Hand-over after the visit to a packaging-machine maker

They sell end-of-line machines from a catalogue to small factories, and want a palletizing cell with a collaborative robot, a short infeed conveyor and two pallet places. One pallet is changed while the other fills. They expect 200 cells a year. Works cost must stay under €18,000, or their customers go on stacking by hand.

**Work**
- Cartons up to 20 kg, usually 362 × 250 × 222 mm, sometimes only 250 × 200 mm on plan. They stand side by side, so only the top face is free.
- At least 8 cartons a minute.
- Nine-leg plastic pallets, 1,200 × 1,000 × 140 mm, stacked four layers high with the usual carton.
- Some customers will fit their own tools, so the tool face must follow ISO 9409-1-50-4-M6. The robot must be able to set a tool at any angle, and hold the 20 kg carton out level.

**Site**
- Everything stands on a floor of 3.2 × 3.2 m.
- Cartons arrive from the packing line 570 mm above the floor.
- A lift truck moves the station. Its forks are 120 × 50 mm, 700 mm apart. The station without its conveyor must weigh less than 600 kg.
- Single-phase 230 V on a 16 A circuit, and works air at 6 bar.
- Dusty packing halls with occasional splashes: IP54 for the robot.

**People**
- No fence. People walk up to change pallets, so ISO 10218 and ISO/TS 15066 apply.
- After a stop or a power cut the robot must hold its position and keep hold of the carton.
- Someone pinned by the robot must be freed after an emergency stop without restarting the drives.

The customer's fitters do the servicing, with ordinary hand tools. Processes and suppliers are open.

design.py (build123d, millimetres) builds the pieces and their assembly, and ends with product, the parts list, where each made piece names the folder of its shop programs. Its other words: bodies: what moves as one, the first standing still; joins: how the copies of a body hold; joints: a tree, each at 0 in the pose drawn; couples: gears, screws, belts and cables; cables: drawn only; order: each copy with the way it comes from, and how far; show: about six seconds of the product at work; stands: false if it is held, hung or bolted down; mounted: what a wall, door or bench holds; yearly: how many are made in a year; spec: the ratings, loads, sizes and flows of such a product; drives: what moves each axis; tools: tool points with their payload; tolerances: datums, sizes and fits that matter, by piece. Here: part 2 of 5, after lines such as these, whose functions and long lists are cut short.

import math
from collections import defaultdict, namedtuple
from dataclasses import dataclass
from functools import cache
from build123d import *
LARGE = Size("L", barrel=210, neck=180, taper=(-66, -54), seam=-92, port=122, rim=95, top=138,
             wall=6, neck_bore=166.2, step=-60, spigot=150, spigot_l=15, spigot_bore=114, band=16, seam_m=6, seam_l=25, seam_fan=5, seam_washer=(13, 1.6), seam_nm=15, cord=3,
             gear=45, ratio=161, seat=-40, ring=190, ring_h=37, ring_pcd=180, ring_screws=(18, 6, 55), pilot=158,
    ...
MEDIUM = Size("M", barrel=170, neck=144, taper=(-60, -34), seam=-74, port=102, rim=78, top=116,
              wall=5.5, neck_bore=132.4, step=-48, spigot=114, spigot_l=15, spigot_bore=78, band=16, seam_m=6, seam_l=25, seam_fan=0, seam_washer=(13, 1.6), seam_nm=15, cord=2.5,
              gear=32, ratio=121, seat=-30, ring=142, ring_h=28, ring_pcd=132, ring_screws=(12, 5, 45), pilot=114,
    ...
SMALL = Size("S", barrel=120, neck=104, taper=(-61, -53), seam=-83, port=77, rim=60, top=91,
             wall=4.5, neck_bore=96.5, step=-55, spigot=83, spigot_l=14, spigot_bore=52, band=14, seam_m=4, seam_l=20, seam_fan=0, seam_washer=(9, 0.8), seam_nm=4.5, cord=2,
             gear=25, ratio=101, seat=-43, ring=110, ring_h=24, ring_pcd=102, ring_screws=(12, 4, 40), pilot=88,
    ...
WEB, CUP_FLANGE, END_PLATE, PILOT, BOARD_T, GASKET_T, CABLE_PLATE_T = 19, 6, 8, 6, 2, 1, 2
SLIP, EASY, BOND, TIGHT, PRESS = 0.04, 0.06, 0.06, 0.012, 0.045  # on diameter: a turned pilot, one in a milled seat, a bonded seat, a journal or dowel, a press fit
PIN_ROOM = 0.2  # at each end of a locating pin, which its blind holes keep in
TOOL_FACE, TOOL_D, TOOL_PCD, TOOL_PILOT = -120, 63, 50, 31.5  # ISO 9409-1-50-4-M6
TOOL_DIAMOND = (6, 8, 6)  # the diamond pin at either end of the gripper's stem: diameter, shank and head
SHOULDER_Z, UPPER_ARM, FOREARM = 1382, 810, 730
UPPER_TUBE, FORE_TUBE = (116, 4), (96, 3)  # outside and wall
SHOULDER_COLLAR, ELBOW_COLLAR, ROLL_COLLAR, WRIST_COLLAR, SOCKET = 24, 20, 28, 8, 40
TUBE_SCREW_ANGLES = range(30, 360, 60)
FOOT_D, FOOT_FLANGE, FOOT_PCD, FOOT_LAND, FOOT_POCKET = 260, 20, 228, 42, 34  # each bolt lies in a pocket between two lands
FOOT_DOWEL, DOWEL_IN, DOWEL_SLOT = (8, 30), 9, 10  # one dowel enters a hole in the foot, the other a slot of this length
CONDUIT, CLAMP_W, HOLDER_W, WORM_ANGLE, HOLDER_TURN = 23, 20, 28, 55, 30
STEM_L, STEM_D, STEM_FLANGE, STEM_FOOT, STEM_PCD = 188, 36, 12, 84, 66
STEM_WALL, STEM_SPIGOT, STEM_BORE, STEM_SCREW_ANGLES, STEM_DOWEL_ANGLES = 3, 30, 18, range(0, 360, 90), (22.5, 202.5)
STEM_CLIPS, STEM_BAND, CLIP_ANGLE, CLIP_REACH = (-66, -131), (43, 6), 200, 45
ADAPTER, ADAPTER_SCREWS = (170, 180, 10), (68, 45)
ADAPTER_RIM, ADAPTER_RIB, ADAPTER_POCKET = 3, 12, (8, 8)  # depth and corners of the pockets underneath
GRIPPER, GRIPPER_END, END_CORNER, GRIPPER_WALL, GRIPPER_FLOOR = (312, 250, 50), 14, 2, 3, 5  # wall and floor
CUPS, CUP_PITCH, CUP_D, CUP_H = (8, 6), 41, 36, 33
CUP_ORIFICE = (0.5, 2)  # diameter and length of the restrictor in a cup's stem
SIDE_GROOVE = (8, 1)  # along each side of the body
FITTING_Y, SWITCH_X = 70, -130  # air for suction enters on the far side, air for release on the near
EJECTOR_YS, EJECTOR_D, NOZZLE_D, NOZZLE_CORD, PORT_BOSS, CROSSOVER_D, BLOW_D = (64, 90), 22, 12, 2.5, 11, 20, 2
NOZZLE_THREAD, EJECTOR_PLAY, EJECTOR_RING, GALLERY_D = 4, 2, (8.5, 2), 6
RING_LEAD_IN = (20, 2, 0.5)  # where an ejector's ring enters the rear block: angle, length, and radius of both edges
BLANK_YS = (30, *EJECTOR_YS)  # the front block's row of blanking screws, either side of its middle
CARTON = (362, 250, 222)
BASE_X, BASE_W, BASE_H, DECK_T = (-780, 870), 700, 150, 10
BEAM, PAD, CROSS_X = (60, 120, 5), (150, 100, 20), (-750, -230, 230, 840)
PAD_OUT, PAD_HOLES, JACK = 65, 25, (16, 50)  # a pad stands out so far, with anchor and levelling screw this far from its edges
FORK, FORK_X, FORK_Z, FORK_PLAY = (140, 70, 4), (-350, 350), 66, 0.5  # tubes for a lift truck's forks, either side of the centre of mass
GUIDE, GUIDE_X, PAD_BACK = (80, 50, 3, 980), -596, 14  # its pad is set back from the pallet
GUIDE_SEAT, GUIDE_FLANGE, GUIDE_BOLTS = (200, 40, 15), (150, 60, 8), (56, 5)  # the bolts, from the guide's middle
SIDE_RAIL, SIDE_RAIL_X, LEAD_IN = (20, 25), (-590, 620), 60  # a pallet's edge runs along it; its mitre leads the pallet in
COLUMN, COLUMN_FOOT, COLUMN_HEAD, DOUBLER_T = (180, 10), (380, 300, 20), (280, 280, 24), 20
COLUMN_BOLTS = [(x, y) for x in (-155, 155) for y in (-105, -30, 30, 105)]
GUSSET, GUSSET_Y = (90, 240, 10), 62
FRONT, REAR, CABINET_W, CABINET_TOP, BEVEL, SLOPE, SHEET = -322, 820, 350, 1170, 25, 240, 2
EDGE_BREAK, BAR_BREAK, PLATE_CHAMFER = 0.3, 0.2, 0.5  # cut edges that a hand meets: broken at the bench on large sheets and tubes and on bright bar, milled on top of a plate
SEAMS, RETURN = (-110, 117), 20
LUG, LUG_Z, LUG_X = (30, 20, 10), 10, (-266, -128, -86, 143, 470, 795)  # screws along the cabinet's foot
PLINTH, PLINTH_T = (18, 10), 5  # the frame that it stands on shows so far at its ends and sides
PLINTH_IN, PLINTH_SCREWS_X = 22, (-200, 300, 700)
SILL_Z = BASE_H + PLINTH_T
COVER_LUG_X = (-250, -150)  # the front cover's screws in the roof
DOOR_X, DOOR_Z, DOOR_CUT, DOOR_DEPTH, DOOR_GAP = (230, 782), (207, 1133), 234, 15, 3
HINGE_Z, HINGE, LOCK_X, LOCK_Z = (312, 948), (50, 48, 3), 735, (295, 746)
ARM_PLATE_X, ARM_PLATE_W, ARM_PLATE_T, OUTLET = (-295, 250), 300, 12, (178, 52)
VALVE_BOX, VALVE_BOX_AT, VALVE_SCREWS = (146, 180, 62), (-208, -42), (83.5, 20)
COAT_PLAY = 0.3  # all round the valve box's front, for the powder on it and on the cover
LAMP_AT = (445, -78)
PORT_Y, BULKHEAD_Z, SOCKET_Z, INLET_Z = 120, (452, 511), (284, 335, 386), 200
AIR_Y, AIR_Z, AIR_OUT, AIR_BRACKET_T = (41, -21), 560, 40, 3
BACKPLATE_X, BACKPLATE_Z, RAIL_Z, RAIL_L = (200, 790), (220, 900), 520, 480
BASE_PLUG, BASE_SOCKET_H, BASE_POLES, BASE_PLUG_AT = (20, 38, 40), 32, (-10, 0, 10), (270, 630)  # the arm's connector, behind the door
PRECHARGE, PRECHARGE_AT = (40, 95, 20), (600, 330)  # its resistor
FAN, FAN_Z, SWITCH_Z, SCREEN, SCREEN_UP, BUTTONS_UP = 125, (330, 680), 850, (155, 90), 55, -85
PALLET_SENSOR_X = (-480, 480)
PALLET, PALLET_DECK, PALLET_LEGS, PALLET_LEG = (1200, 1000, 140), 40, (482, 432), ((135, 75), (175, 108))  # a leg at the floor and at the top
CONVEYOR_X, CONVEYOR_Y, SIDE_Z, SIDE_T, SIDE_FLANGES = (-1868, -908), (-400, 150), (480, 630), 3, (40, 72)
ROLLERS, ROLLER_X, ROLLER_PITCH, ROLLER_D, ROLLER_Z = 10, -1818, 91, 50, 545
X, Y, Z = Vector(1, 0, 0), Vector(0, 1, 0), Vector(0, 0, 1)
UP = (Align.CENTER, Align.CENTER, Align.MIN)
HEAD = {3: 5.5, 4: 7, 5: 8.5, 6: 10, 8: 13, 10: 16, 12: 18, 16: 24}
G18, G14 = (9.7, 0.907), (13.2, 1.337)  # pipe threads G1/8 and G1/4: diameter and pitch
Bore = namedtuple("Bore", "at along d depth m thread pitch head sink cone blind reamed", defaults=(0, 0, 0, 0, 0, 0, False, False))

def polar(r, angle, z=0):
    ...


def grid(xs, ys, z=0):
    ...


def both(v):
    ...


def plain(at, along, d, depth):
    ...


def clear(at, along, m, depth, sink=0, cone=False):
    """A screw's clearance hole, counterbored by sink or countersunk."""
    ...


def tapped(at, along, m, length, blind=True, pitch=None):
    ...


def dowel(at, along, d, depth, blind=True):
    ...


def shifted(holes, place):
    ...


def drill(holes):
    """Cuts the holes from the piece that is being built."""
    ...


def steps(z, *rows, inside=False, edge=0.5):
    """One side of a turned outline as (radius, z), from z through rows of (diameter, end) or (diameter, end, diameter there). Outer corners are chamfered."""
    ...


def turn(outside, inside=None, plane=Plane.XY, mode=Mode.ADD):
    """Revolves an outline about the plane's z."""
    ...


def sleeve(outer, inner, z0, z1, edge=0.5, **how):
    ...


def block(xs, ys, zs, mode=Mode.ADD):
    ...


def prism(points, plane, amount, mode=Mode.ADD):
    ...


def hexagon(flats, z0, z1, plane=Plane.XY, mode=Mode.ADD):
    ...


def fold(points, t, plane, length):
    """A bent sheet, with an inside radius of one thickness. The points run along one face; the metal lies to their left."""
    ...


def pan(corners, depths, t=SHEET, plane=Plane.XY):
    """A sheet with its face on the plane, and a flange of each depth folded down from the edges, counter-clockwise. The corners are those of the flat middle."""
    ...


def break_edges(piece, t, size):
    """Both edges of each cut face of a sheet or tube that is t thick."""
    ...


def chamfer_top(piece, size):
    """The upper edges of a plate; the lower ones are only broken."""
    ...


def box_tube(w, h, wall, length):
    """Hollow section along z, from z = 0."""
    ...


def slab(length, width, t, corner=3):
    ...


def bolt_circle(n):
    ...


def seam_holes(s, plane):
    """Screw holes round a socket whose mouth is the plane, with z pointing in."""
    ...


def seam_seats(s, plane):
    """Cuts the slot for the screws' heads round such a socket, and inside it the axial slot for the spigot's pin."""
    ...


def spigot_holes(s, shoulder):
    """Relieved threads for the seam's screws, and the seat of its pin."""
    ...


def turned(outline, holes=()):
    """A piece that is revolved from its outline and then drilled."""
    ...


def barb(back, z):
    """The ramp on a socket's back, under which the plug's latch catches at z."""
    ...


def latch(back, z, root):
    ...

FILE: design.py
@cache
def make_o_ring(bore, cord):
    with BuildPart() as ring:
        Torus((bore + cord) / 2, cord / 2)
    return ring.part


@cache
def make_screw(standard, m, length):
    key = {3: 2.5, 4: 3, 5: 4, 6: 5, 8: 6, 12: 10, 16: 14}[m]
    tip = [(m / 2 - 0.1 * m, -length), (m / 2, 0.1 * m - length)]
    with BuildPart() as screw:
        if standard == "ISO4762":
            turn(tip + [(m / 2, 0), (HEAD[m] / 2, 0), (HEAD[m] / 2, 0.9 * m), (HEAD[m] / 2 - 0.1 * m, m)])
            hexagon(key, 0.45 * m, m, mode=Mode.SUBTRACT)
        elif standard == "ISO7380":
            r = {4: 3.8, 5: 4.75, 6: 5.25}[m]
            turn(tip + [(m / 2, 0), (r, 0), (r, 0.08 * m), (0.85 * r, 0.3 * m), (0.5 * r, 0.55 * m)])
            hexagon(key - 0.2 * m, 0.2 * m, m, mode=Mode.SUBTRACT)
        elif standard == "ISO10642":
            turn(tip + [(m / 2, -0.62 * m), (1.12 * m, 0)])
            hexagon(key - 0.2 * m, -0.44 * m, 0, mode=Mode.SUBTRACT)
        else:
            turn(tip + [(m / 2, 0)])
            hexagon(HEAD[m], 0, 0.66 * m)
    return screw.part


@cache
def make_nut(m, flats, height):
    with BuildPart() as nut:
        hexagon(flats, 0, height)
        Cylinder(m / 2, height, align=UP, mode=Mode.SUBTRACT)
    return nut.part


@cache
def make_weld_nut(m, flats, height):
    with BuildPart() as nut:
        Box(flats, flats, height, align=UP)
        Cylinder(m / 2, height, align=UP, mode=Mode.SUBTRACT)
    return nut.part


# ---------------------------------------------------------------- links

FOOT_Z = CABINET_TOP + 2 + ARM_PLATE_T
FOOT_H = SHOULDER_Z + LARGE.seam - FOOT_Z
FOOT_ANGLES = bolt_circle(8)
FOOT_BOLTS = [polar(FOOT_PCD / 2, a) for a in FOOT_ANGLES]
FOOT_DOWELS = [polar(FOOT_PCD / 2, a) for a in (90, 270)]
FOOT_MOUTH = Plane((0, 0, FOOT_H), x_dir=X, z_dir=-Z)
ROLL_MOUTH = Plane.XY
UPPER_TUBE_L = UPPER_ARM - LARGE.port - SHOULDER_COLLAR - MEDIUM.port - ELBOW_COLLAR
FORE_TUBE_L = FOREARM + MEDIUM.seam - ROLL_COLLAR - SMALL.port - WRIST_COLLAR


def foot_outline():
    s = LARGE
    return (steps(0, (FOOT_D, FOOT_LAND), (s.neck + 12, FOOT_LAND + 6, s.neck), (s.neck, FOOT_H - s.band), (s.rebate, FOOT_H), edge=0.4),
            steps(0, (s.neck - 16, FOOT_H - 32), (s.spigot - 8, FOOT_H - s.spigot_l - 0.5), (s.spigot, FOOT_H), inside=True))


def foot_holes():
    return ([clear(p + Z * FOOT_FLANGE, -Z, 12, FOOT_FLANGE) for p in FOOT_BOLTS] + seam_holes(LARGE, FOOT_MOUTH)
            + [dowel(FOOT_DOWELS[0], Z, FOOT_DOWEL[0], DOWEL_IN + 1)])


@cache
def make_arm_foot():
    with BuildPart() as foot:
        turn(*foot_outline())
        with BuildSketch(Plane.XY.offset(FOOT_FLANGE)), PolarLocations(FOOT_D / 2, len(FOOT_ANGLES), FOOT_ANGLES[0]):
            SlotCenterToCenter(FOOT_D - FOOT_PCD, FOOT_POCKET)
        extrude(amount=FOOT_LAND, mode=Mode.SUBTRACT)
        with BuildSketch(), Locations(FOOT_DOWELS[1]):
            SlotOverall(DOWEL_SLOT, FOOT_DOWEL[0] + EASY, rotation=90)
        extrude(amount=DOWEL_IN + 1, mode=Mode.SUBTRACT)
        seam_seats(LARGE, FOOT_MOUTH)
        drill(foot_holes())
    return foot.part


def socket_row(tube, length):
    return tube[0] - 2 * tube[1] - 0.3, length + SOCKET


def tube_screw(tube):
    """The largest screw whose countersunk head lies flush in the tube's wall."""
    return tube[1] + 1


def socket_holes(tube, length):
    """Tapped holes where a collar enters its tube."""
    return [tapped(polar(socket_row(tube, 0)[0] / 2, a, length + SOCKET / 2), polar(-1, a), tube_screw(tube), 7, blind=False) for a in TUBE_SCREW_ANGLES]


def collar_outline(s, tube, length, *flange):
    """A spigot for a housing's port below z = 0, the flange that shows, and the plug that enters the tube."""
    return (steps(-s.spigot_l, (s.spigot - EASY, 0), *flange, socket_row(tube, length)),
            steps(-s.spigot_l, (s.spigot_bore, 2), (socket_row(tube, 0)[0] - 14, length + SOCKET), inside=True))


def collar_holes(s, tube, length):
    return spigot_holes(s, 0) + socket_holes(tube, length)


def shoulder_collar_outline():
    d = LARGE.neck
    return collar_outline(LARGE, UPPER_TUBE, SHOULDER_COLLAR, (d, 11), (d, 16, d - 8), (d - 8, 18, d - 24), (UPPER_TUBE[0] + 16, SHOULDER_COLLAR, UPPER_TUBE[0] + 4))


def elbow_collar_outline():
    return collar_outline(MEDIUM, UPPER_TUBE, ELBOW_COLLAR, (MEDIUM.neck, 2), (MEDIUM.neck, ELBOW_COLLAR, UPPER_TUBE[0] + 2))


def wrist_collar_outline():
    return collar_outline(SMALL, FORE_TUBE, WRIST_COLLAR, (SMALL.neck, 2), (SMALL.neck, WRIST_COLLAR, FORE_TUBE[0] + 1))


def roll_collar_outline():
    """It takes the roll joint's output spigot."""
    s, socket = MEDIUM, socket_row(FORE_TUBE, ROLL_COLLAR)
    return (steps(0, (s.rebate, s.band), (s.neck, s.band + 3), (s.neck, ROLL_COLLAR - 4, s.neck - 9), (s.neck - 9, ROLL_COLLAR, FORE_TUBE[0] + 6), socket),
            steps(0, (s.spigot, s.spigot_l + 0.5), (socket[0] - 14, socket[1]), inside=True))


def shoulder_collar_holes():
    return collar_holes(LARGE, UPPER_TUBE, SHOULDER_COLLAR)


def elbow_collar_holes():
    return collar_holes(MEDIUM, UPPER_TUBE, ELBOW_COLLAR)


def wrist_collar_holes():
    return collar_holes(SMALL, FORE_TUBE, WRIST_COLLAR)


def roll_collar_holes():
    return seam_holes(MEDIUM, ROLL_MOUTH) + socket_holes(FORE_TUBE, ROLL_COLLAR)


@cache
def make_shoulder_collar():
    return turned(shoulder_collar_outline(), shoulder_collar_holes())


@cache
def make_elbow_collar():
    return turned(elbow_collar_outline(), elbow_collar_holes())


@cache
def make_roll_collar():
    with BuildPart() as collar:
        turn(*roll_collar_outline())
        seam_seats(MEDIUM, ROLL_MOUTH)
        drill(roll_collar_holes())
    return collar.part


@cache
def make_wrist_collar():
    return turned(wrist_collar_outline(), wrist_collar_holes())


def link_tube_holes(tube, length):
    return [clear(polar(tube[0] / 2, a, z), polar(-1, a), tube_screw(tube), tube[1], cone=True) for z in (SOCKET / 2, length - SOCKET / 2) for a in TUBE_SCREW_ANGLES]


@cache
def make_link_tube(tube, length):
    with BuildPart() as link:
        sleeve(tube[0], tube[0] - 2 * tube[1], 0, length, edge=0)
        drill(link_tube_holes(tube, length))
    return link.part


@cache
def make_band_clamp(d, width):
    """A steel band with its worm housing; +x points to the conduit."""
    with BuildPart() as band:
        sleeve(d + 1.6, d, -width / 2, width / 2, edge=0)
        worm = max(2, width / 5)
        with Locations(Rot(0, 0, WORM_ANGLE) * Pos(d / 2 + worm + 0.5, 0, 0)):
            Cylinder(worm, 4 * worm, rotation=(90, 0, 0))
    return band.part


@cache
def make_conduit_holder(d, reach, width, rib=None):
    """A saddle that is sold riveted to its band, and a ring round the conduit. The conduit slides in a plain ring; a rib holds it endwise and lets it swivel."""
    with BuildPart() as holder:
        with BuildSketch():
            with Locations((reach, 0)):
                Circle(CONDUIT / 2 + 6)
            with Locations((reach / 2, 0)):
                Rectangle(reach, 24)
            with Locations((reach, 0)):
                Circle(CONDUIT / 2 + 0.5, mode=Mode.SUBTRACT)
            Circle(d / 2, mode=Mode.SUBTRACT)
        extrude(amount=HOLDER_W / 2, both=True)
        sleeve(d + 1.6, 0, -width / 2, width / 2, edge=0, mode=Mode.SUBTRACT)
        if rib:
            sleeve(CONDUIT + 2, rib[0], *both(rib[1] / 2), plane=Plane((reach, 0, 0)))
    return holder.part


@cache
def make_stem_liner():
    """A rubber strip, wrapped round the gripper's stem under a band."""
    with BuildPart() as liner:
        sleeve(STEM_BAND[0], STEM_D, -HOLDER_W / 2, HOLDER_W / 2, edge=0)
        block((-STEM_D, 0), both(1), both(HOLDER_W), Mode.SUBTRACT)
    return liner.part

# ---------------------------------------------------------------- gripper


STEM_TUBE_L, STEM_FIT = STEM_L - 2 * STEM_FLANGE, STEM_D - 2 * STEM_WALL - 0.1


def stem_spigot_holes(z):
    """Head and foot are bonded into the tube, and clocked and held by countersunk screws. The swinging load's 44 N m is 18 MPa in spigot and tube."""
    return [tapped(polar(STEM_FIT / 2, a, z), polar(-1, a), 4, (STEM_FIT - STEM_BORE) / 2, blind=False) for a in STEM_SCREW_ANGLES]


def stem_head_outline():
    """Mates with ISO 9409-1-50-4-M6."""
    start = -STEM_FLANGE - STEM_SPIGOT
    return steps(start, (STEM_FIT, -STEM_FLANGE), (TOOL_D, 0), (TOOL_PILOT - SLIP, 4)), steps(start, (STEM_BORE, 4), inside=True)


def stem_head_holes():
    return ([clear(polar(TOOL_PCD / 2, a, -STEM_FLANGE), Z, 6, STEM_FLANGE) for a in range(45, 360, 90)] + [dowel(polar(TOOL_PCD / 2, 0), -Z, TOOL_DIAMOND[0], TOOL_DIAMOND[1] + PIN_ROOM)]
            + stem_spigot_holes(-STEM_FLANGE - STEM_SPIGOT / 2))


@cache
def make_stem_head():
    return turned(stem_head_outline(), stem_head_holes())


def stem_foot_outline():
    end = STEM_FLANGE + STEM_SPIGOT
    return steps(0, (STEM_FOOT, STEM_FLANGE), (STEM_FIT, end)), steps(0, (STEM_BORE, end), inside=True)


def stem_dowels(z, way):
    return [dowel(polar(STEM_PCD / 2, a, z), way * Z, TOOL_DIAMOND[0], TOOL_DIAMOND[2] + PIN_ROOM) for a in STEM_DOWEL_ANGLES]


def stem_foot_holes():
    """Screws and dowels for the adapter plate, and ways for the screws of the stem's head and their driver."""
    return ([clear(polar(STEM_PCD / 2, a, STEM_FLANGE), -Z, 6, STEM_FLANGE) for a in range(0, 360, 90)] + stem_dowels(0, 1)
            + [plain(polar(TOOL_PCD / 2, a, STEM_FLANGE), -Z, 11, STEM_FLANGE) for a in range(45, 360, 90)] + stem_spigot_holes(STEM_FLANGE + STEM_SPIGOT / 2))


@cache
def make_stem_foot():
    return turned(stem_foot_outline(), stem_foot_holes())


def stem_tube_holes():
    return [clear(polar(STEM_D / 2, a, z), polar(-1, a), 4, STEM_WALL, cone=True) for z in (STEM_SPIGOT / 2, STEM_TUBE_L - STEM_SPIGOT / 2) for a in STEM_SCREW_ANGLES]


@cache
def make_stem_tube():
    return turned((steps(0, (STEM_D, STEM_TUBE_L), edge=0), steps(0, (STEM_D - 2 * STEM_WALL, STEM_TUBE_L), edge=0)), stem_tube_holes())


def adapter_holes():
    t = ADAPTER[2]
    return ([clear(p, -Z, 6, t) for p in grid(both(ADAPTER_SCREWS[0]), both(ADAPTER_SCREWS[1]), t)]
            + [tapped(polar(STEM_PCD / 2, a, t), -Z, 6, t, blind=False) for a in range(0, 360, 90)] + [h._replace(depth=t, blind=False) for h in stem_dowels(t, -1)])


def plate(length, width, t, holes, window=0, corner=3):
    """A flat plate on z = 0, with a round window in its middle."""
    with BuildPart() as piece:
        slab(length, width, t, corner)
        if window:
            Cylinder(window / 2, t, align=UP, mode=Mode.SUBTRACT)
        drill(holes)
    return piece.part


def adapter_pockets():
    """Middle, length and width of each. They leave a rim, a pad under the stem, and a rib along each pair of screws."""
    x, y, rib = ADAPTER[0] / 2 - ADAPTER_RIM, ADAPTER[1] / 2 - ADAPTER_RIM, ADAPTER_SCREWS[1] + ADAPTER_RIB / 2
    return ([((0, v), 2 * x, y - rib) for v in both((y + rib) / 2)]
            + [((u, 0), x - STEM_FOOT / 2, 2 * (rib - ADAPTER_RIB)) for u in both((x + STEM_FOOT / 2) / 2)])


@cache
def make_adapter_plate():
    depth, corner = ADAPTER_POCKET
    with BuildPart() as adapter:
        slab(*ADAPTER, corner)
        with BuildSketch():
            for middle, length, width in adapter_pockets():
                with Locations(middle):
                    RectangleRounded(length, width, corner)
        extrude(amount=depth, mode=Mode.SUBTRACT)
        drill(adapter_holes())
    return adapter.part


@cache
def gripper_section():
    """Two vacuum chambers either side of a web, with bosses for the screws of the end blocks and the adapter plate."""
    _, w, h = GRIPPER
    with BuildSketch() as chambers:
        with Locations((0, (GRIPPER_FLOOR - GRIPPER_WALL) / 2)):
            Rectangle(w - 2 * GRIPPER_WALL, h - GRIPPER_WALL - GRIPPER_FLOOR)
        Rectangle(GRIPPER_WALL, h, mode=Mode.SUBTRACT)
        with Locations(*end_screw_spots()):
            Rectangle(PORT_BOSS, PORT_BOSS + 1, mode=Mode.SUBTRACT)
        with Locations(*[(y, h / 2 - 7) for y in both(ADAPTER_SCREWS[1])]):
            Rectangle(13, 18, mode=Mode.SUBTRACT)
        fillet(chambers.vertices(), 1.5)
        with GridLocations(w, 0, 2, 1):
            RectangleRounded(2 * (SIDE_GROOVE[1] + GRIPPER_WALL), SIDE_GROOVE[0] + 2 * GRIPPER_WALL, GRIPPER_WALL, mode=Mode.SUBTRACT)
    with BuildSketch() as section:
        RectangleRounded(w, h, 2)
        add(chambers.sketch, mode=Mode.SUBTRACT)
        with GridLocations(w, 0, 2, 1):
            RectangleRounded(2 * SIDE_GROOVE[1], SIDE_GROOVE[0], 0.5, mode=Mode.SUBTRACT)
    return section.sketch


def end_screw_spots():
    _, w, h = GRIPPER
    return [(y, z) for y in (PORT_BOSS / 2 - w / 2, 0, w / 2 - PORT_BOSS / 2) for z in both(h / 2 - PORT_BOSS / 2 - 0.5)]


def cup_spots():
    rows = [[(k - (n - 1) / 2) * CUP_PITCH for k in range(n)] for n in CUPS]
    return grid(*rows, -GRIPPER[2] / 2)


SWITCH_AT = (SWITCH_X, ADAPTER_SCREWS[1])  # on a boss, for the length of its thread


def gripper_body_holes():
    length, _, h = GRIPPER
    return ([tapped(p, Z, G18[0], GRIPPER_FLOOR, False, G18[1]) for p in cup_spots()]
            + [tapped((*SWITCH_AT, h / 2), -Z, G18[0], 16, False, G18[1])]
            + [tapped(p, -Z, 6, 11) for p in grid(both(ADAPTER_SCREWS[0]), both(ADAPTER_SCREWS[1]), h / 2)]
            + [tapped((way * length / 2, y, z), -way * X, 4, 11) for way in (-1, 1) for y, z in end_screw_spots()])


@cache
def make_gripper_body():
    with BuildPart() as body:
        extrude(Plane.YZ * gripper_section(), GRIPPER[0] / 2, both=True)
        drill(gripper_body_holes())
    return body.part


def air_port(at, along, depth):
    """A G1/8 thread, and the passage that goes on from it."""
    port = tapped(at, along, G18[0], 8, pitch=G18[1])
    return [port, Bore(port.at + port.along * port.depth, port.along, GALLERY_D, depth - port.depth, blind=True)]


def blank_holes():
    return [tapped((side, 0, GRIPPER_END), -Z, 4, GRIPPER_END, blind=False) for y in BLANK_YS for side in both(y)]


def nozzle_seats():
    return [dowel((y, 0, 0), Z, NOZZLE_D, GRIPPER_END, blind=False) for y in EJECTOR_YS]


def end_block_holes(front):
    """z = 0 is the face toward the chambers, which a recess joins across their web. The ejectors slide in the rear block and blow out through it.
    They are screwed into the front one, where a plugged gallery leads the suction port's air to both, and the release port blows into the chamber."""
    _, w, h = GRIPPER
    holes = [clear((y, z, GRIPPER_END), -Z, 4, GRIPPER_END, sink=4.5) for y, z in end_screw_spots()] + [Bore(Vector(), Z, CROSSOVER_D, 4, blind=True)]
    if not front:
        return holes + nozzle_seats()
    holes += [tapped((-y, 0, 0), Z, NOZZLE_D, NOZZLE_THREAD + 0.5, pitch=1) for y in EJECTOR_YS] + [Bore(Vector(FITTING_Y, 0, 0), Z, BLOW_D, 5, blind=True)] + blank_holes()
    return holes + [bore for y in both(FITTING_Y) for bore in air_port((y, h / 2, GRIPPER_END / 2), -Y, h / 2)] + air_port((-w / 2, 0, GRIPPER_END / 2), X, w / 2 - EJECTOR_YS[0] - 4)


@cache
def make_end_block(front):
    """The rear block's lead-ins are wider at the mouth than the ejectors' rings, which go in greased."""
    (angle, length, radius), r = RING_LEAD_IN, NOZZLE_D / 2
    mouth = r + length * math.tan(math.radians(angle))
    with BuildPart() as end:
        add(plate(GRIPPER[1], GRIPPER[2], GRIPPER_END, end_block_holes(front), corner=END_CORNER))
        for seat in [] if front else nozzle_seats():
            with BuildSketch(Plane(seat.at, x_dir=X, z_dir=-Y)) as section:
                Polygon((0, -1), (mouth + 1, -1), (mouth + 1, 0), (mouth, 0), (r, length), (r, length + 1), (0, length + 1), align=None)
                fillet([v for v in section.vertices() if 0 < v.X < mouth + 0.5 and v.Y < length + 0.5], radius)
            revolve(axis=Axis(seat.at, Z), mode=Mode.SUBTRACT)
    return end.part


@cache
def make_end_gasket():
    with BuildPart() as gasket:
        extrude(gripper_section(), GASKET_T)
        drill([clear((y, z, 0), Z, 4, GASKET_T) for y, z in end_screw_spots()])
    return gasket.part


CHAMBER_HALF = GRIPPER[0] / 2 + 0.8 * GASKET_T  # to the end blocks, with the gaskets squeezed by a fifth


EJECTOR_RING_Z = CHAMBER_HALF + GRIPPER_END / 2


@cache
def make_ejector():
    """A multi-stage cartridge along z: air in at -z, out at +z, suction through its side. Its front shoulder seals on the end block by an O-ring.
    The rear nozzle has a radial one, and its shoulder stands clear, so that the body's sawn length bears on no seal."""
    half, (root, cord) = CHAMBER_HALF, EJECTOR_RING
    start, end = -half - NOZZLE_THREAD, half + GRIPPER_END + 5
    with BuildPart() as ejector:
        turn(steps(start, (NOZZLE_D, -half), (EJECTOR_D, half - EJECTOR_PLAY), (NOZZLE_D - 0.1, end)), steps(start, (4, -half + 30), (6.5, end), inside=True))
        sleeve(NOZZLE_D + 2.7 * NOZZLE_CORD, NOZZLE_D, -half, 0.8 * NOZZLE_CORD - half, edge=0, mode=Mode.SUBTRACT)
        sleeve(EJECTOR_D, root, EJECTOR_RING_Z - 0.7 * cord, EJECTOR_RING_Z + 0.7 * cord, edge=0, mode=Mode.SUBTRACT)
        drill([plain((EJECTOR_D / 2, 0, z), -X, 6, EJECTOR_D / 2) for z in (-100, -40, 20)])
    return ejector.part


@cache
def make_cup():
    """A bellows cup on a G1/8 stem; its lip is at z = -CUP_H. The restrictor keeps the vacuum when a small carton leaves the cup open."""
    r, (orifice, length) = CUP_D / 2, CUP_ORIFICE
    with BuildPart() as cup:
        turn([(r, -CUP_H), (r, 2 - CUP_H), (10, -24), (15, -20), (15, -18.5), (9, -14), (9, -6), (7, -6), (7, 0), (G18[0] / 2, 0), (G18[0] / 2, 5)],
             [(r - 2, -CUP_H), (7, -24), (2.5, -12), (1, -12), (1, 5 - length), (orifice / 2, 5 - length), (orifice / 2, 5)])
    return cup.part


@cache
def make_fitting(d, length, tube=8):
    """A straight push-in fitting; its thread points to -z."""
    with BuildPart() as fitting:
        hexagon(d + 2.5, 0, 7)
        turn(steps(-length, (d, 0), (d + 2, 16), (d + 1, 19)))
        turn(steps(-length, (tube - 2, 6), (tube, 19), edge=0), mode=Mode.SUBTRACT)
    return fitting.part


@cache
def make_air_plug():
    with BuildPart() as plug:
        turn(steps(-6.5, (G18[0], 0)))
        hexagon(5, -4, 0, mode=Mode.SUBTRACT)
    return plug.part


@cache
def make_vacuum_switch():
    with BuildPart() as switch:
        slab(26, 18, 10)
        turn(steps(-8, (G18[0], 0)))
        Cylinder(1.5, 16, mode=Mode.SUBTRACT)
    return switch.part


@cache
def make_carton():
    with BuildPart() as carton:
        Box(*CARTON, align=UP)
        fillet(carton.edges(), 2)
        block(both(CARTON[0] / 2 - 4), both(CARTON[1] / 2 - 4), (4, CARTON[2] - 4), Mode.SUBTRACT)
        block(both(CARTON[0] / 2), both(1), (CARTON[2] - 2, CARTON[2]), Mode.SUBTRACT)  # where the top flaps meet
    return carton.part


# ---------------------------------------------------------------- floor base and column

BASE_L, BASE_MID = BASE_X[1] - BASE_X[0], sum(BASE_X) / 2
BEAM_Y, BEAM_Z, CROSS_BEAM_L = (BASE_W - BEAM[0]) / 2, PAD[2] + BEAM[1] / 2, BASE_W - 2 * BEAM[0]
COLUMN_TOP = CABINET_TOP + 2
HEAD_CLAMPS = grid(both(122), both(122))  # the head is held by these holes while it is faced
COLUMN_L = COLUMN_TOP - COLUMN_HEAD[2] - BASE_H - COLUMN_FOOT[2]
HARNESS_WAY, COLUMN_WINDOW, DECK_WAY, DECK_GLAND, LEAD_Y, LEAD_UP = 60, 50, (400, -60), (480, 0), 200, 30  # the base plug passes the first two


def deck_holes():
    return ([clear((x - BASE_MID, y, 0), Z, 16, DECK_T) for x, y in COLUMN_BOLTS] + [tapped((DECK_GLAND[0] - BASE_MID, DECK_GLAND[1], DECK_T), -Z, 20, DECK_T, False, 1.5)]
            + [tapped((h.at.X - BASE_MID, h.at.Y, DECK_T), -Z, 6, DECK_T, blind=False) for h in plinth_holes()] + [plain((DECK_WAY[0] - BASE_MID, DECK_WAY[1], 0), Z, 30, DECK_T)])


@cache
def make_deck(edge=PLATE_CHAMFER):
    with BuildPart() as deck:
        slab(BASE_L, BASE_W, DECK_T)
        chamfer_top(deck, edge)
        drill(deck_holes())
    return deck.part


def doubler_holes():
    """Tapped from below, where their mouths lie open and are countersunk."""
    return [tapped((x, y, 0), Z, 16, DOUBLER_T, blind=False)._replace(cone=16 + 2 * PLATE_CHAMFER) for x, y in COLUMN_BOLTS]


@cache
def make_doubler(edge=EDGE_BREAK):
    with BuildPart() as doubler:
        slab(*COLUMN_FOOT[:2], DOUBLER_T)
        break_edges(doubler, DOUBLER_T, edge)
        drill(doubler_holes())
    return doubler.part


def side_beam_holes(way):
    """A thread for each pallet sensor in the outer wall, and a way for its lead in the inner."""
    return [h for x in PALLET_SENSOR_X for h in (tapped((way * BEAM[0] / 2, LEAD_UP, x - BASE_X[0]), -way * X, 18, BEAM[2], False, 1),
                                                   plain((-way * BEAM[0] / 2, LEAD_UP, x - BASE_X[0]), way * X, 12, BEAM[2]))]


def cross_beam_holes():
    """Ways for the leads of the pallet sensors and the conveyor's motor."""
    return [plain((BEAM[0] / 2, LEAD_UP, CROSS_BEAM_L / 2 + y), -X, 22, BEAM[0]) for y in both(LEAD_Y)]


def sawn(w, h, wall, length, holes=(), edge=0):
    with BuildPart() as tube:
        box_tube(w, h, wall, length)
        break_edges(tube, wall, edge)
        if holes:
            drill(holes)
    return tube.part


def fork_windows():
    """Their middles, in a side beam; each tube lies on its window's sill and is welded all round."""
    return [Vector(0, FORK_Z + FORK_PLAY - BEAM_Z, x - BASE_X[0]) for x in FORK_X]


FORK_WINDOW = (FORK[0] + 2 * FORK_PLAY, FORK[1] + 2 * FORK_PLAY, 2 * FORK[2])


@cache
def make_side_beam(way):
    with BuildPart() as beam:
        box_tube(*BEAM, BASE_L)
        break_edges(beam, BEAM[2], EDGE_BREAK)
        with BuildSketch(*[Plane(p, x_dir=Z, z_dir=X) for p in fork_windows()]):
            RectangleRounded(*FORK_WINDOW)
        extrude(amount=BEAM[0], both=True, mode=Mode.SUBTRACT)
        walls = beam.faces().sort_by(Axis.X)
        chamfer([e for wall in (walls[0], walls[-1]) for window in wall.inner_wires() for e in window.edges()], PLATE_CHAMFER)
        drill(side_beam_holes(way))
    return beam.part


@cache
def make_fork_tube():
    return sawn(*FORK, BASE_W, edge=EDGE_BREAK)


@cache
def make_side_rail():
    """Flat bar along z. The pallet sensors lie under it, 17 behind its face."""
    (w, h), length = SIDE_RAIL, SIDE_RAIL_X[1] - SIDE_RAIL_X[0]
    slant = w / 2 * math.tan(math.radians(LEAD_IN))
    with BuildPart() as rail:
        prism([(-w / 2, 0), (w / 2, 0), (w / 2, length - slant), (-w / 2, length + slant)], Plane.XZ.offset(-h / 2), h)
        chamfer(rail.edges(), BAR_BREAK)
    return rail.part


@cache
def make_cross_beam():
    return sawn(*BEAM, CROSS_BEAM_L, cross_beam_holes())


@cache
def make_pallet_guide():
    return sawn(*GUIDE, edge=EDGE_BREAK)


def guide_seat_holes():
    return [tapped((x, 0, GUIDE_SEAT[2]), -Z, 12, GUIDE_SEAT[2], blind=False) for x in both(GUIDE_BOLTS[0])]


@cache
def make_guide_seat():
    """It is welded to the beam at its two ends, well away from the threads."""
    return plate(*GUIDE_SEAT, guide_seat_holes())


def guide_flange_holes():
    return [clear((x, GUIDE_BOLTS[1], GUIDE_FLANGE[2]), -Z, 12, GUIDE_FLANGE[2]) for x in both(GUIDE_BOLTS[0])]


@cache
def make_guide_flange():
    return plate(*GUIDE_FLANGE, guide_flange_holes())


def pad_holes():
    """For the levelling screw and an M16 floor anchor. Once the cell is level, the pad is shimmed and the anchor drawn down."""
    x, y = PAD[0] / 2 - PAD_HOLES, PAD[1] / 2 - PAD_HOLES
    return [tapped((x, -y, PAD[2]), -Z, JACK[0], PAD[2], blind=False), plain((x, y, 0), Z, 20, PAD[2])]


@cache
def make_floor_pad():
    return plate(*PAD, pad_holes(), corner=10)


def plinth_holes():
    return [clear(p, -Z, 6, PLINTH_T) for p in grid(PLINTH_SCREWS_X, both((CABINET_W - PLINTH_IN) / 2), PLINTH_T)]


@cache
def make_plinth(edge=PLATE_CHAMFER):
    """The cabinet's foot frame, which carries the lugs for its panels."""
    with BuildPart() as frame:
        with BuildSketch(), Locations(((FRONT + REAR) / 2, 0)):
            RectangleRounded(REAR - FRONT + 2 * PLINTH[0], CABINET_W + 2 * PLINTH[1], BEVEL)
            RectangleRounded(REAR - FRONT - 2 * PLINTH_IN, CABINET_W - 2 * PLINTH_IN, 10, mode=Mode.SUBTRACT)
        extrude(amount=PLINTH_T)
        chamfer_top(frame, edge)
        drill(plinth_holes())
    return frame.part


def lug_holes():
    return [tapped((0, LUG_Z - LUG[1] / 2, 0), Z, 5, LUG[2], blind=False)]

@cache
def make_lug():
    return plate(*LUG, lug_holes(), corner=1)


def column_holes():
    return [plain((COLUMN[0] / 2, 0, BASE_PLUG_AT[1] - BASE_H - COLUMN_FOOT[2]), -X, COLUMN_WINDOW, COLUMN[1])]


@cache
def make_column():
    return sawn(COLUMN[0], *COLUMN, COLUMN_L, column_holes())


def column_foot_holes():
    return [clear((x, y, COLUMN_FOOT[2]), -Z, 16, COLUMN_FOOT[2]) for x, y in COLUMN_BOLTS]


@cache
def make_column_foot():
    return plate(*COLUMN_FOOT, column_foot_holes(), corner=10)


def column_head_holes():
    """The threads stay 9 from the column's wall, outside its fillet weld of 6. The head is faced before welding, and tapped and reamed after."""
    t = COLUMN_HEAD[2]
    return ([tapped(p + Z * t, -Z, 12, t, blind=False) for p in FOOT_BOLTS] + [dowel(p + Z * t, -Z, FOOT_DOWEL[0], DOWEL_IN + 1) for p in FOOT_DOWELS]
            + [clear(p + Z * t, -Z, 6, t) for p in HEAD_CLAMPS])


def column_head_blank(stock=0):
    with BuildPart() as blank:
        slab(*COLUMN_HEAD[:2], COLUMN_HEAD[2] + stock, 10)
        Hole(HARNESS_WAY / 2)
    return blank.part


@cache
def make_column_head():
    with BuildPart() as head:
        add(column_head_blank())
        drill(column_head_holes())
    return head.part


@cache
def make_gusset():
    out, up, t = GUSSET
    with BuildPart() as gusset:
        prism([(12, 0), (out, 0), (out, 20), (20, up), (0, up), (0, 12)], Plane.XY, t)
    return gusset.part


def valve_cover_holes():
    return [clear(p, -Z, 4, SHEET) for p in grid(both(50), both(VALVE_BOX[1] / 2 + 11), SHEET)]


def valve_block_holes():
    return [clear((x, 0, 8), -Z, 4, 8) for x in both(46)]


VALVE_WAY = Vector(VALVE_BOX_AT[0], VALVE_BOX_AT[1] - 64)


def arm_plate_holes():
    t, box = ARM_PLATE_T, Vector(VALVE_BOX_AT)
    return ([clear(p, Z, 12, t) for p in FOOT_BOLTS] + [plain(p, Z, 8.2, t) for p in FOOT_DOWELS]
            + [tapped((*OUTLET, t), -Z, 24, t, False, 1.5), plain(VALVE_WAY, Z, 36, t), plain((0, 0, 0), Z, HARNESS_WAY, t)]
            + [tapped(box + Vector(h.at.X, h.at.Y, t), -Z, 4, t, blind=False) for h in valve_cover_holes() + valve_block_holes()])


@cache
def make_arm_plate(edge=PLATE_CHAMFER):
    with BuildPart() as piece:
        block(ARM_PLATE_X, both(ARM_PLATE_W / 2), (0, ARM_PLATE_T))
        fillet(piece.edges().filter_by(Axis.Z), 8)
        chamfer_top(piece, edge)
        drill(arm_plate_holes())
    return piece.part


@cache
def make_valve_cover():
    length, w, h = VALVE_BOX
    with BuildPart() as cover:
        fold([(w / 2 + 18, SHEET), (w / 2, SHEET), (w / 2, h), (-w / 2, h), (-w / 2, SHEET), (-w / 2 - 18, SHEET)], SHEET, Plane.YZ.offset(-length / 2), length)
        drill(valve_cover_holes())
    return cover.part


def valve_end_holes(front):
    """The test port, and a screw in each corner."""
    return [plain((21, 4, 0), Z, 16.2, SHEET)] + [clear(p, Z, 5, SHEET) for p in grid(*map(both, VALVE_SCREWS))] if front else []


@cache
def make_valve_end(front):
    play = 2 * COAT_PLAY if front else 0
    with BuildPart() as end:
        slab(VALVE_BOX[1] - 2 * SHEET - play, VALVE_BOX[2] - SHEET - play, SHEET, SHEET)
        if front:
            drill(valve_end_holes(front))
    return end.part


@cache
def make_valve_block():
    """Two solenoid valves, for suction and release, on one manifold."""
    with BuildPart() as valves:
        slab(104, 60, 8)
        block(both(38), both(30), (8, 24))
        for x in both(18):
            block((x - 11, x + 11), (-28, 50), (24, 50))
        drill(valve_block_holes())
    return valves.part


@cache
def make_conduit_elbow():
    with BuildPart() as elbow:
        turn(steps(-ARM_PLATE_T + 1, (24, 0), (32, 22), (32, 28, 22)))
        turn(steps(0, (CONDUIT + 4, 26)), plane=Plane((0, 0, 14), z_dir=X))
        drill([plain((0, 0, 1 - ARM_PLATE_T), Z, 19, 28), plain((26, 0, 14), -X, 19, 26)])
    return elbow.part


# ---------------------------------------------------------------- cabinet

HALF_W, PANEL_H = CABINET_W / 2, CABINET_TOP - SILL_Z - SHEET
MIDDLE_W, MIDDLE_X = SEAMS[1] - SEAMS[0] - 1, sum(SEAMS) / 2
HINGE_X, HINGE_OUT = DOOR_X[0] - DOOR_GAP / 2, 4.5
NOSE = Plane((FRONT, 0, 0), x_dir=-Y, z_dir=-X)
BACK = Plane((REAR, 0, 0), x_dir=Y, z_dir=X)
DESK = Plane((REAR - SLOPE / 2, 0, CABINET_TOP - SLOPE / 2), x_dir=Y, z_dir=X + Z)
SIDE = Plane.XZ.offset(HALF_W)  # the side with the door; its x and y are the cell's x and z
BACKPLATE = Plane.XZ.offset(RETURN + SHEET - HALF_W)
SILL = Pos(0, 0, -SILL_Z)  # from the cell to a panel that stands on the plinth
BUTTONS_Y = (-60, 0, 80, -120)  # start, pallet changed, emergency stop, key for the brakes
AIR_WAY_Y = -104


def through(plane, spots, d=0, m=0):
    """Holes through a panel whose outer face is the plane."""
    at, way = [plane.from_local_coords(p) for p in spots], -plane.z_dir
    return [plain(p, way, d, SHEET) if d else clear(p, way, m, SHEET) for p in at]


def sill_holes(plane, xs):
    return through(plane, [(x, SILL_Z + LUG_Z) for x in xs], m=5)


def front_sill_holes():
    return sill_holes(NOSE, [0]) + sill_holes(SIDE, LUG_X[:2]) + sill_holes(Plane((0, HALF_W, 0), x_dir=-X, z_dir=Y), [-x for x in LUG_X[:2]])


def air_way_holes():
    return through(NOSE, [(-AIR_WAY_Y, AIR_Z)], 12)


def front_cover_holes():
    return shifted(front_sill_holes() + through(NOSE, grid(both(PORT_Y), BULKHEAD_Z), 16.2) + through(NOSE, grid(both(PORT_Y), SOCKET_Z), 12.2)
                   + through(NOSE, [(-PORT_Y, INLET_Z)], 20.2) + air_way_holes()
                   + through(NOSE, [(y - AIR_Y[0], AIR_Z) for y in both(25)], m=5), SILL)


@cache
def make_front_cover(edge=EDGE_BREAK):
    half = [(SEAMS[0], HALF_W), (FRONT + BEVEL, HALF_W), (FRONT, HALF_W - BEVEL)]
    with BuildPart() as cover:
        fold(half + [(x, -y) for x, y in half[::-1]], SHEET, Plane.XY, PANEL_H)
        break_edges(cover, SHEET, edge)
        drill(front_cover_holes())
    return cover.part


def middle_panel_holes():
    return through(Plane.XZ, [(LUG_X[2] - MIDDLE_X, LUG_Z)], m=5)


@cache
def make_middle_panel():
    half = MIDDLE_W / 2
    with BuildPart() as panel:
        fold([(-half, RETURN), (-half, 0), (half, 0), (half, RETURN)], SHEET, Plane.XY, PANEL_H)
        drill(middle_panel_holes())
    return panel.part


def door_outline(grow=0):
    (x0, x1), (z0, z1), lean = DOOR_X, DOOR_Z, grow * math.tan(math.pi / 8)
    return [(x0 - grow, z0 - grow), (x1 + grow, z0 - grow), (x1 + grow, z1 - DOOR_CUT + lean), (x1 - DOOR_CUT + lean, z1 + grow), (x0 - grow, z1 + grow)]


def hinge_spots(way):
    return [(HINGE_X + way * 16, z + dz) for z in HINGE_Z for dz in both(14)]


def side_panel_holes(door):
    return sill_holes(Plane.XY, LUG_X[3:]) + (through(Plane.XY, hinge_spots(-1), m=4) if door else [])


@cache
def make_side_panel(door, edge=EDGE_BREAK):
    """Flat, its face at z = 0; it stands under the roof's three faces."""
    lean, top, back = SHEET * math.tan(math.pi / 8), CABINET_TOP - SHEET, REAR - SHEET
    with BuildPart() as panel:
        with BuildSketch() as outline:
            Polygon((SEAMS[1], SILL_Z), (back, SILL_Z), (back, CABINET_TOP - SLOPE - lean), (REAR - SLOPE - lean, top), (SEAMS[1], top), align=None)
            fillet([v for v in outline.vertices() if v.X > SEAMS[1] and v.Y > BASE_H], 2 * SHEET)
            if door:
                Polygon(*door_outline(DOOR_GAP), align=None, mode=Mode.SUBTRACT)
        extrude(amount=-SHEET)
        break_edges(panel, SHEET, edge)
        drill(side_panel_holes(door))
    return panel.part


def fan_spots(z=0):
    return grid(both(FAN / 2 + 7), [z + dz for dz in both(FAN / 2 + 7)])


def screen_spots(up=0):
    return grid(both(SCREEN[0] / 2 + 12), [up + dz for dz in both(SCREEN[1] / 2)])


def fan_screw_holes():
    return through(BACK, [p for z in FAN_Z for p in fan_spots(z)], m=5)


def cover_screw_holes():
    """Through the roof, into the lugs of the front cover."""
    inset = SHEET + LUG[1] / 2
    return through(Plane.XY.offset(CABINET_TOP), [(FRONT + inset, 0)] + grid(COVER_LUG_X, both(HALF_W - inset)), m=5)


def roof_holes():
    top = Plane.XY.offset(CABINET_TOP)
    return shifted(through(top, [LAMP_AT], 22.3) + through(top, [OUTLET], 30) + through(top, [VALVE_WAY], 36)
                   + through(DESK, [(y, BUTTONS_UP) for y in BUTTONS_Y], 22.3) + through(DESK, screen_spots(SCREEN_UP), m=4)
                   + through(BACK, [(0, SWITCH_Z)], 22.3) + fan_screw_holes() + cover_screw_holes() + sill_holes(BACK, [0]), SILL)


@cache
def make_roof(edge=EDGE_BREAK):
    """Top, slope and back in one."""
    h = CABINET_TOP - SILL_Z
    with BuildPart() as roof:
        fold([(REAR, 0), (REAR, h - SLOPE), (REAR - SLOPE, h), (FRONT, h)], SHEET, Plane.XZ.offset(-HALF_W), CABINET_W)
        for way in (-1, 1):
            prism([(FRONT, way * HALF_W), (FRONT + BEVEL, way * HALF_W), (FRONT, way * (HALF_W - BEVEL))], Plane.XY.offset(h - SHEET), SHEET, Mode.SUBTRACT)
        windows = [(Plane.XY.offset(CABINET_TOP).location, COLUMN_HEAD[0] + 4, COLUMN_HEAD[1] + 4), (DESK.location * Pos(0, SCREEN_UP), *SCREEN)]
        for place, w, high in windows + [(BACK.location * Pos(0, z), FAN, FAN) for z in FAN_Z]:
            with Locations(SILL * place):
                Box(w, high, 3 * SHEET, mode=Mode.SUBTRACT)
        break_edges(roof, SHEET, edge)
        drill(roof_holes())
    return roof.part


def door_holes():
    return through(Plane.XY, hinge_spots(1), m=4) + through(Plane.XY, [(LOCK_X, z) for z in LOCK_Z], 20.2)


@cache
def make_door(edge=EDGE_BREAK):
    """Its face is at z = 0, with all five edges folded in."""
    with BuildPart() as door:
        pan(door_outline(-2 * SHEET), [DOOR_DEPTH] * 5)
        break_edges(door, SHEET, edge)
        drill(door_holes())
    return door.part


JAMB_IN, JAMB_LIP, DOOR_FOAM = DOOR_DEPTH + 4, 18, (14, 6)  # the door's edge sinks a third of the way into the foam


@cache
def make_jamb():
    """A rebate all round the opening: the door closes on it, and the locks' tongues turn in behind it."""
    with BuildPart() as jamb:
        pan(door_outline(DOOR_GAP), [JAMB_IN] * 5)  # its corners are welded shut
        prism(door_outline(-JAMB_LIP), Plane.XY.offset(-SHEET), SHEET, Mode.SUBTRACT)
        mirror(about=Plane.XY.offset(-(JAMB_IN + SHEET) / 2), mode=Mode.REPLACE)
    return jamb.part


@cache
def make_door_seal():
    with BuildPart() as seal:
        for grow, mode in ((SHEET, Mode.ADD), (SHEET - DOOR_FOAM[0], Mode.SUBTRACT)):
            prism(door_outline(grow), Plane.XY.offset(-JAMB_IN), DOOR_FOAM[1], mode)
    return seal.part


def leaf_holes(way):
    return [clear((way * 16, dz, HINGE[2]), -Z, 4, HINGE[2]) for dz in both(14)]


@cache
def make_hinge_leaf(way):
    """The fixed leaf (-1) carries the pin and the outer knuckles, the door's leaf (1) the middle one."""
    w, h, t = HINGE
    pin = Plane((0, 0, HINGE_OUT), z_dir=Y)
    with BuildPart() as leaf:
        block((way * 5, way * w / 2), both(h / 2), (0, t))
        for z0, z1 in [(-h / 4 + 0.2, h / 4 - 0.2)] if way > 0 else [(-h / 2, -h / 4), (h / 4, h / 2)]:
            sleeve(8.6, 0, z0, z1, plane=pin)
            block((way * 2.6, way * 6), (z0 + 0.5, z1 - 0.5), (0.5, t))
        sleeve(4.1 if way > 0 else 4, 0, -h / 4, h / 4, edge=0, plane=pin, mode=Mode.SUBTRACT if way > 0 else Mode.ADD)
        drill(leaf_holes(way))
    return leaf.part


TONGUE_IN, TONGUE = JAMB_IN + SHEET, (45, 20, 4)  # reach, width and thickness


@cache
def make_lock_body():
    return turned((steps(1 - TONGUE_IN, (20, 0), (28, 2), (28, 5, 22)), steps(1 - TONGUE_IN, (12, 1), (16, 5), inside=True)))


@cache
def make_lock_plug():
    with BuildPart() as plug:
        turn(steps(-TONGUE_IN, (11.9, 1.1), (15.8, 5), edge=0.3))
        block(both(4), both(4), (-TONGUE_IN - 3.8, -TONGUE_IN))
        block(both(1), both(5), (2, 5), Mode.SUBTRACT)
        drill([tapped((0, 0, -TONGUE_IN - 3.8), Z, 5, 10)])
    return plug.part


@cache
def make_lock_tongue():
    """Its edge is a ramp of 1 in 2, which draws the door in by 3."""
    reach, width, t = TONGUE
    with BuildPart() as tongue:
        for z, across in ((0, width - 12), (-3, width), (-t, width)):
            with BuildSketch(Plane.XY.offset(z - TONGUE_IN)), Locations(((reach - width / 2) / 2, 0)):
                SlotCenterToCenter(reach - width / 2, across)
        loft(ruled=True)
        sleeve(width - 2, 0, -TONGUE_IN - t, -TONGUE_IN, edge=0)
        block(both(4.05), both(4.05), (-TONGUE_IN - t, -TONGUE_IN), Mode.SUBTRACT)
    return tongue.part


@cache
def make_panel_part(m, behind, *head, bore=0):
    """A part that goes through a panel from outside: a threaded barrel below z = 0, and a head of turned rows."""
    with BuildPart() as part:
        turn(steps(-behind, (m, 0), *head), steps(-behind, (bore, head[-1][1]), inside=True) if bore else None)
    return part.part


@cache
def make_earth_stud():
    """Weld stud M6 with ring lug, lock washer and nut."""
    with BuildPart() as stud:
        turn(steps(0, (12, 4), (6, 16), edge=0.3))
        hexagon(10, 4, 9)
    return stud.part


@cache
def make_bulkhead():
    with BuildPart() as fitting:
        add(make_panel_part(16, 22, (18, 28), (15, 33), bore=8))
        hexagon(22, 0, 7)
        Cylinder(4, 7, align=UP, mode=Mode.SUBTRACT)
    return fitting.part


@cache
def make_test_port():
    """A self-closing coupling for a pressure gauge."""
    with BuildPart() as port:
        slab(42, 32, 8)
        turn(steps(-14, (16, 0), (14, 16)), steps(-14, (8, 16), inside=True))
    return port.part


@cache
def make_main_switch():
    with BuildPart() as switch:
        slab(64, 64, 5, 6)
        turn(steps(-45, (22, 0), (48, 14)))
        block(both(6), both(24), (14, 30))
    return switch.part


def screen_holes():
    return [tapped(p - Z * SHEET, -Z, 4, 9) for p in screen_spots()]


@cache
def make_screen():
    with BuildPart() as screen:
        block(both(SCREEN[0] / 2 + 22), both(SCREEN[1] / 2 + 18), (-36, -SHEET))
        block(both(SCREEN[0] / 2 - 0.5), both(SCREEN[1] / 2 - 0.5), (-SHEET, 0))
        drill(screen_holes())
    return screen.part


def fan_holes():
    return [clear(p + Z * 5, -Z, 5, 5) for p in fan_spots()]


@cache
def make_filter_fan():
    with BuildPart() as fan:
        slab(FAN + 27, FAN + 27, 5, 5)
        block(both(FAN / 2 - 1), both(FAN / 2 - 1), (-50, 0))
        sleeve(FAN - 9, 40, -50, 0, edge=0, mode=Mode.SUBTRACT)
        with GridLocations(0, 12, 1, 9):
            Box(FAN - 15, 6, 5, align=UP, mode=Mode.SUBTRACT)
        drill(fan_holes())
    return fan.part


# Units on the backplate: width, height, depth and middle
UNITS = {"Arm supply": (280, 180, 65, (410, 330)), "Controller": (260, 180, 80, (430, 760)), "Brake resistor": (80, 190, 60, (690, 320))}
# Units on the rail: width, height, depth and x
RAIL_UNITS = {"Breaker": (36, 85, 72, [286]), "Branch breaker": (18, 85, 72, [314]), "Logic supply": (40, 125, 113, [347]), "Safety relay": (23, 99, 114, [385]),
              "Contactor": (45, 77, 88, [423, 470]), "Precharge relay": (22.5, 80, 95, [507]), "Conveyor relay": (27, 80, 70, [535]), "Logic fuse": (10, 62, 48, [557]),
              "Terminal block": (120, 62, 48, [625]), "Mains terminals": (24, 62, 48, [699])}
RAIL_X = 490


def unit_holes(name):
    w, h, _, _ = UNITS[name]
    return [clear(p, -Z, 5, 2) for p in grid(both(w / 2 + 8), both(h / 2 - 15), 2)]


@cache
def make_unit(name):
    """A case with fixing ears, cooling slots and a terminal strip."""
    w, h, d, _ = UNITS[name]
    with BuildPart() as unit:
        slab(w + 30, h, 2)
        slab(w, h, d - 8)
        block(both(w / 2 - 10), (h / 2 - 28, h / 2 - 10), (0, d))
        with Locations((0, -15, d - 10)), GridLocations(14, 0, w // 14 - 2, 1):
            Box(5, h - 70, 2, align=UP, mode=Mode.SUBTRACT)
        drill(unit_holes(name))
    return unit.part


def rail_holes():
    return [clear((x, 0, 1), -Z, 5, 1) for x in both(RAIL_L / 2 - 12)]


@cache
def make_rail():
    """Top-hat rail 35 x 7.5, EN 60715."""
    half = [(12.5, 1), (12.5, 7.5), (17.5, 7.5), (17.5, 6.5), (13.5, 6.5), (13.5, 0)]
    with BuildPart() as rail:
        prism(half + [(-y, z) for y, z in half[::-1]], Plane.YZ.offset(-RAIL_L / 2), RAIL_L)
        drill(rail_holes())
    return rail.part


@cache
def make_rail_unit(name):
    """Its foot snaps over the rail's edges."""
    w, h, d, _ = RAIL_UNITS[name]
    with BuildPart() as unit:
        block(both(w / 2), both(h / 2), (4, d - 14))
        block(both(w / 2), both(22.5), (d - 14, d))
        block(both(w), both(17.5), (6.5, 7.5), Mode.SUBTRACT)
        block(both(w), both(16.9), (0, 6.5), Mode.SUBTRACT)
        for y in both(20):
            block(both(w), (y - 1, y + 1), (0, 22), Mode.SUBTRACT)
    return unit.part


def ear_holes(size):
    return [clear((0, y, 2), -Z, 5, 2) for y in both(size[1] / 2 + 7)]


def eared_case(w, h, d):
    slab(w, h + 28, 2)
    slab(w, h, d)
    drill(ear_holes((w, h)))


@cache
def make_precharge_resistor():
    with BuildPart() as resistor:
        eared_case(*PRECHARGE)
    return resistor.part


def base_key(play):
    """Two corners are cut off, so that the plug goes in one way only."""
    a, b = (size / 2 - 2 - play for size in BASE_PLUG[:2])
    return [(-a, -b), (a, -b), (a, b - 4), (a - 4, b), (4 - a, b), (-a, b - 4)]


@cache
def make_base_socket():
    with BuildPart() as socket:
        eared_case(*BASE_PLUG[:2], BASE_SOCKET_H)
        prism(base_key(0), Plane.XY.offset(BASE_SOCKET_H), -12, Mode.SUBTRACT)
        barb(-BASE_PLUG[1] / 2, BASE_SOCKET_H - 5)
    return socket.part


@cache
def make_base_plug():
    """The arm's harness ends in it, under a cable clamp."""
    with BuildPart() as plug:
        slab(*BASE_PLUG)
        prism(base_key(0.1), Plane.XY, -11.5)
        latch(-BASE_PLUG[1] / 2, -5, 12)
    return plug.part


def backplate_holes():
    spots = [h.at + Vector(UNITS[name][3]) for name in UNITS for h in unit_holes(name)] + [h.at + Vector(RAIL_X, RAIL_Z) for h in rail_holes()]
    spots += [h.at + Vector(at) for size, at in ((BASE_PLUG, BASE_PLUG_AT), (PRECHARGE, PRECHARGE_AT)) for h in ear_holes(size)]
    return through(Plane.XZ, [(p.X - BACKPLATE_X[0], p.Y - BACKPLATE_Z[0]) for p in spots], m=5)


@cache
def make_backplate():
    w = BACKPLATE_X[1] - BACKPLATE_X[0]
    with BuildPart() as pan:
        fold([(0, RETURN), (0, 0), (w, 0), (w, RETURN)], SHEET, Plane.XY, BACKPLATE_Z[1] - BACKPLATE_Z[0])
        drill(backplate_holes())
    return pan.part


AIR_PITCH, AIR_NECK, AIR_SHOULDER = AIR_Y[1] - AIR_Y[0], 36, 26


def air_unit_holes():
    return [tapped((0, 25, 0), -Y, G14[0], 11, pitch=G14[1]), tapped((0, AIR_PITCH - 25, 0), Y, G14[0], 11, pitch=G14[1])]


@cache
def make_air_unit():
    """Filter-regulator with its gauge, and lubricator; the air runs along -y."""
    with BuildPart() as unit:
        for y, top in ((0, [(AIR_NECK, AIR_SHOULDER + 10), (12, AIR_SHOULDER + 30), (18, AIR_SHOULDER + 40)]), (AIR_PITCH, [(18, AIR_SHOULDER + 8), (12, AIR_SHOULDER + 14)])):
            with BuildSketch(Plane.XY.offset(-32)), Locations((0, y)):
                RectangleRounded(50, 50, 7)
            extrude(amount=32 + AIR_SHOULDER)
            turn(steps(-128, (22, -118, 38), (38, -48), (44, 0), *top), plane=Plane((0, y, 0)))
            block((-22, -17), (y - 3, y + 3), (-110, -56), Mode.SUBTRACT)
        turn(steps(-146, (8, -138), (14, -126)))
        block(both(20), (AIR_PITCH + 25, -25), both(20))
        block((-32, -25), both(16), both(16))
        drill(air_unit_holes())
        drill([plain((0, 25, 0), -Y, 8, 50 - AIR_PITCH)])
    return unit.part


@cache
def make_air_knob():
    """It sets the pressure, and locks when it is pushed down."""
    with BuildPart() as knob:
        turn(steps(AIR_SHOULDER + 10.1, (35, 80), edge=2))
        turn(steps(AIR_SHOULDER, (12.2, AIR_SHOULDER + 29.9), (18.2, AIR_SHOULDER + 41), edge=0), mode=Mode.SUBTRACT)
        with Locations((0, 0, 46)), PolarLocations(18.5, 12):
            Cylinder(2.2, 40, align=UP, mode=Mode.SUBTRACT)
    return knob.part


def air_bracket_holes():
    return [plain((0, 0, AIR_SHOULDER), Z, AIR_NECK + 0.5, AIR_BRACKET_T)] + [clear((AIR_OUT - AIR_BRACKET_T, y, 0), X, 5, AIR_BRACKET_T) for y in both(25)]


@cache
def make_air_bracket():
    with BuildPart() as bracket:
        fold([(AIR_OUT, -12), (AIR_OUT, AIR_SHOULDER + AIR_BRACKET_T), (-27, AIR_SHOULDER + AIR_BRACKET_T)], AIR_BRACKET_T, Plane.XZ.offset(-33), 66)
        drill(air_bracket_holes())
    return bracket.part


@cache
def make_air_elbow(reach):
    """A G1/4 push-in elbow; its thread points to -z and its tube to +x."""
    with BuildPart() as elbow:
        hexagon(19, 0, 8)
        turn(steps(-9, (G14[0], 0), (18, reach + 10), edge=1))
        turn(steps(0, (16, 20), (14, 24)), plane=Plane((0, 0, reach), z_dir=X))
        drill([plain((0, 0, -9), Z, 7, reach + 11), plain((24, 0, reach), -X, 8, 24)])
    return elbow.part


@cache
def make_pallet():
    """Nine hollow legs under a deck with four fields of slanted openings."""
    (length, w, h), (dx, dy) = PALLET, PALLET_LEGS
    with BuildSketch() as field:
        with Locations(Rot(0, 0, 45)), GridLocations(46, 82, 11, 7):
            Rectangle(30, 62)
        a, b, c = 235, 195, 95
        Polygon((a, b - c), (a - c, b), (c - a, b), (-a, b - c), (-a, c - b), (c - a, -b), (a - c, -b), (a, c - b), align=None, mode=Mode.INTERSECT)
    openings = [Pos(x, y, h) * f for x in both(dx / 2 + 12) for y in both(dy / 2 + 12) for f in field.faces() if f.area > 500]
    leg = lambda wall, low: Solid.make_loft([(Pos(0, 0, z) * RectangleRounded(p - 2 * wall, q - 2 * wall, 16 - wall)).wire() for z, (p, q) in zip((low, h), PALLET_LEG)])
    outer, inner = leg(0, 0), leg(6, 6)
    with BuildPart() as pallet:
        with BuildSketch(Plane.XY.offset(h)):
            RectangleRounded(length, w, 25)
        extrude(amount=-PALLET_DECK)
        extrude(openings, PALLET_DECK, dir=-Z, mode=Mode.SUBTRACT)
        with GridLocations(dx, dy, 3, 3):
            add(outer)
            add(inner, mode=Mode.SUBTRACT)
    return pallet.part


# ---------------------------------------------------------------- conveyor

CONVEYOR_W, CONVEYOR_MID = CONVEYOR_Y[1] - CONVEYOR_Y[0], sum(CONVEYOR_Y) / 2
CLEAR_W, SIDE_H = CONVEYOR_W - 2 * SIDE_T, SIDE_Z[1] - SIDE_Z[0]
ROLLER_XS = [ROLLER_X + k * ROLLER_PITCH for k in range(ROLLERS)]
DRIVEN = 6  # the gearmotor's belt runs over this roller and the next
FLANGE_Y, LEG_BOLT, HANGER_BOLT, STOP_X, STOP_Z, EYE_Z, FENCE_BOLTS = 22, 36, 65, -922, (575, 605), (520, 572), (22, 52)
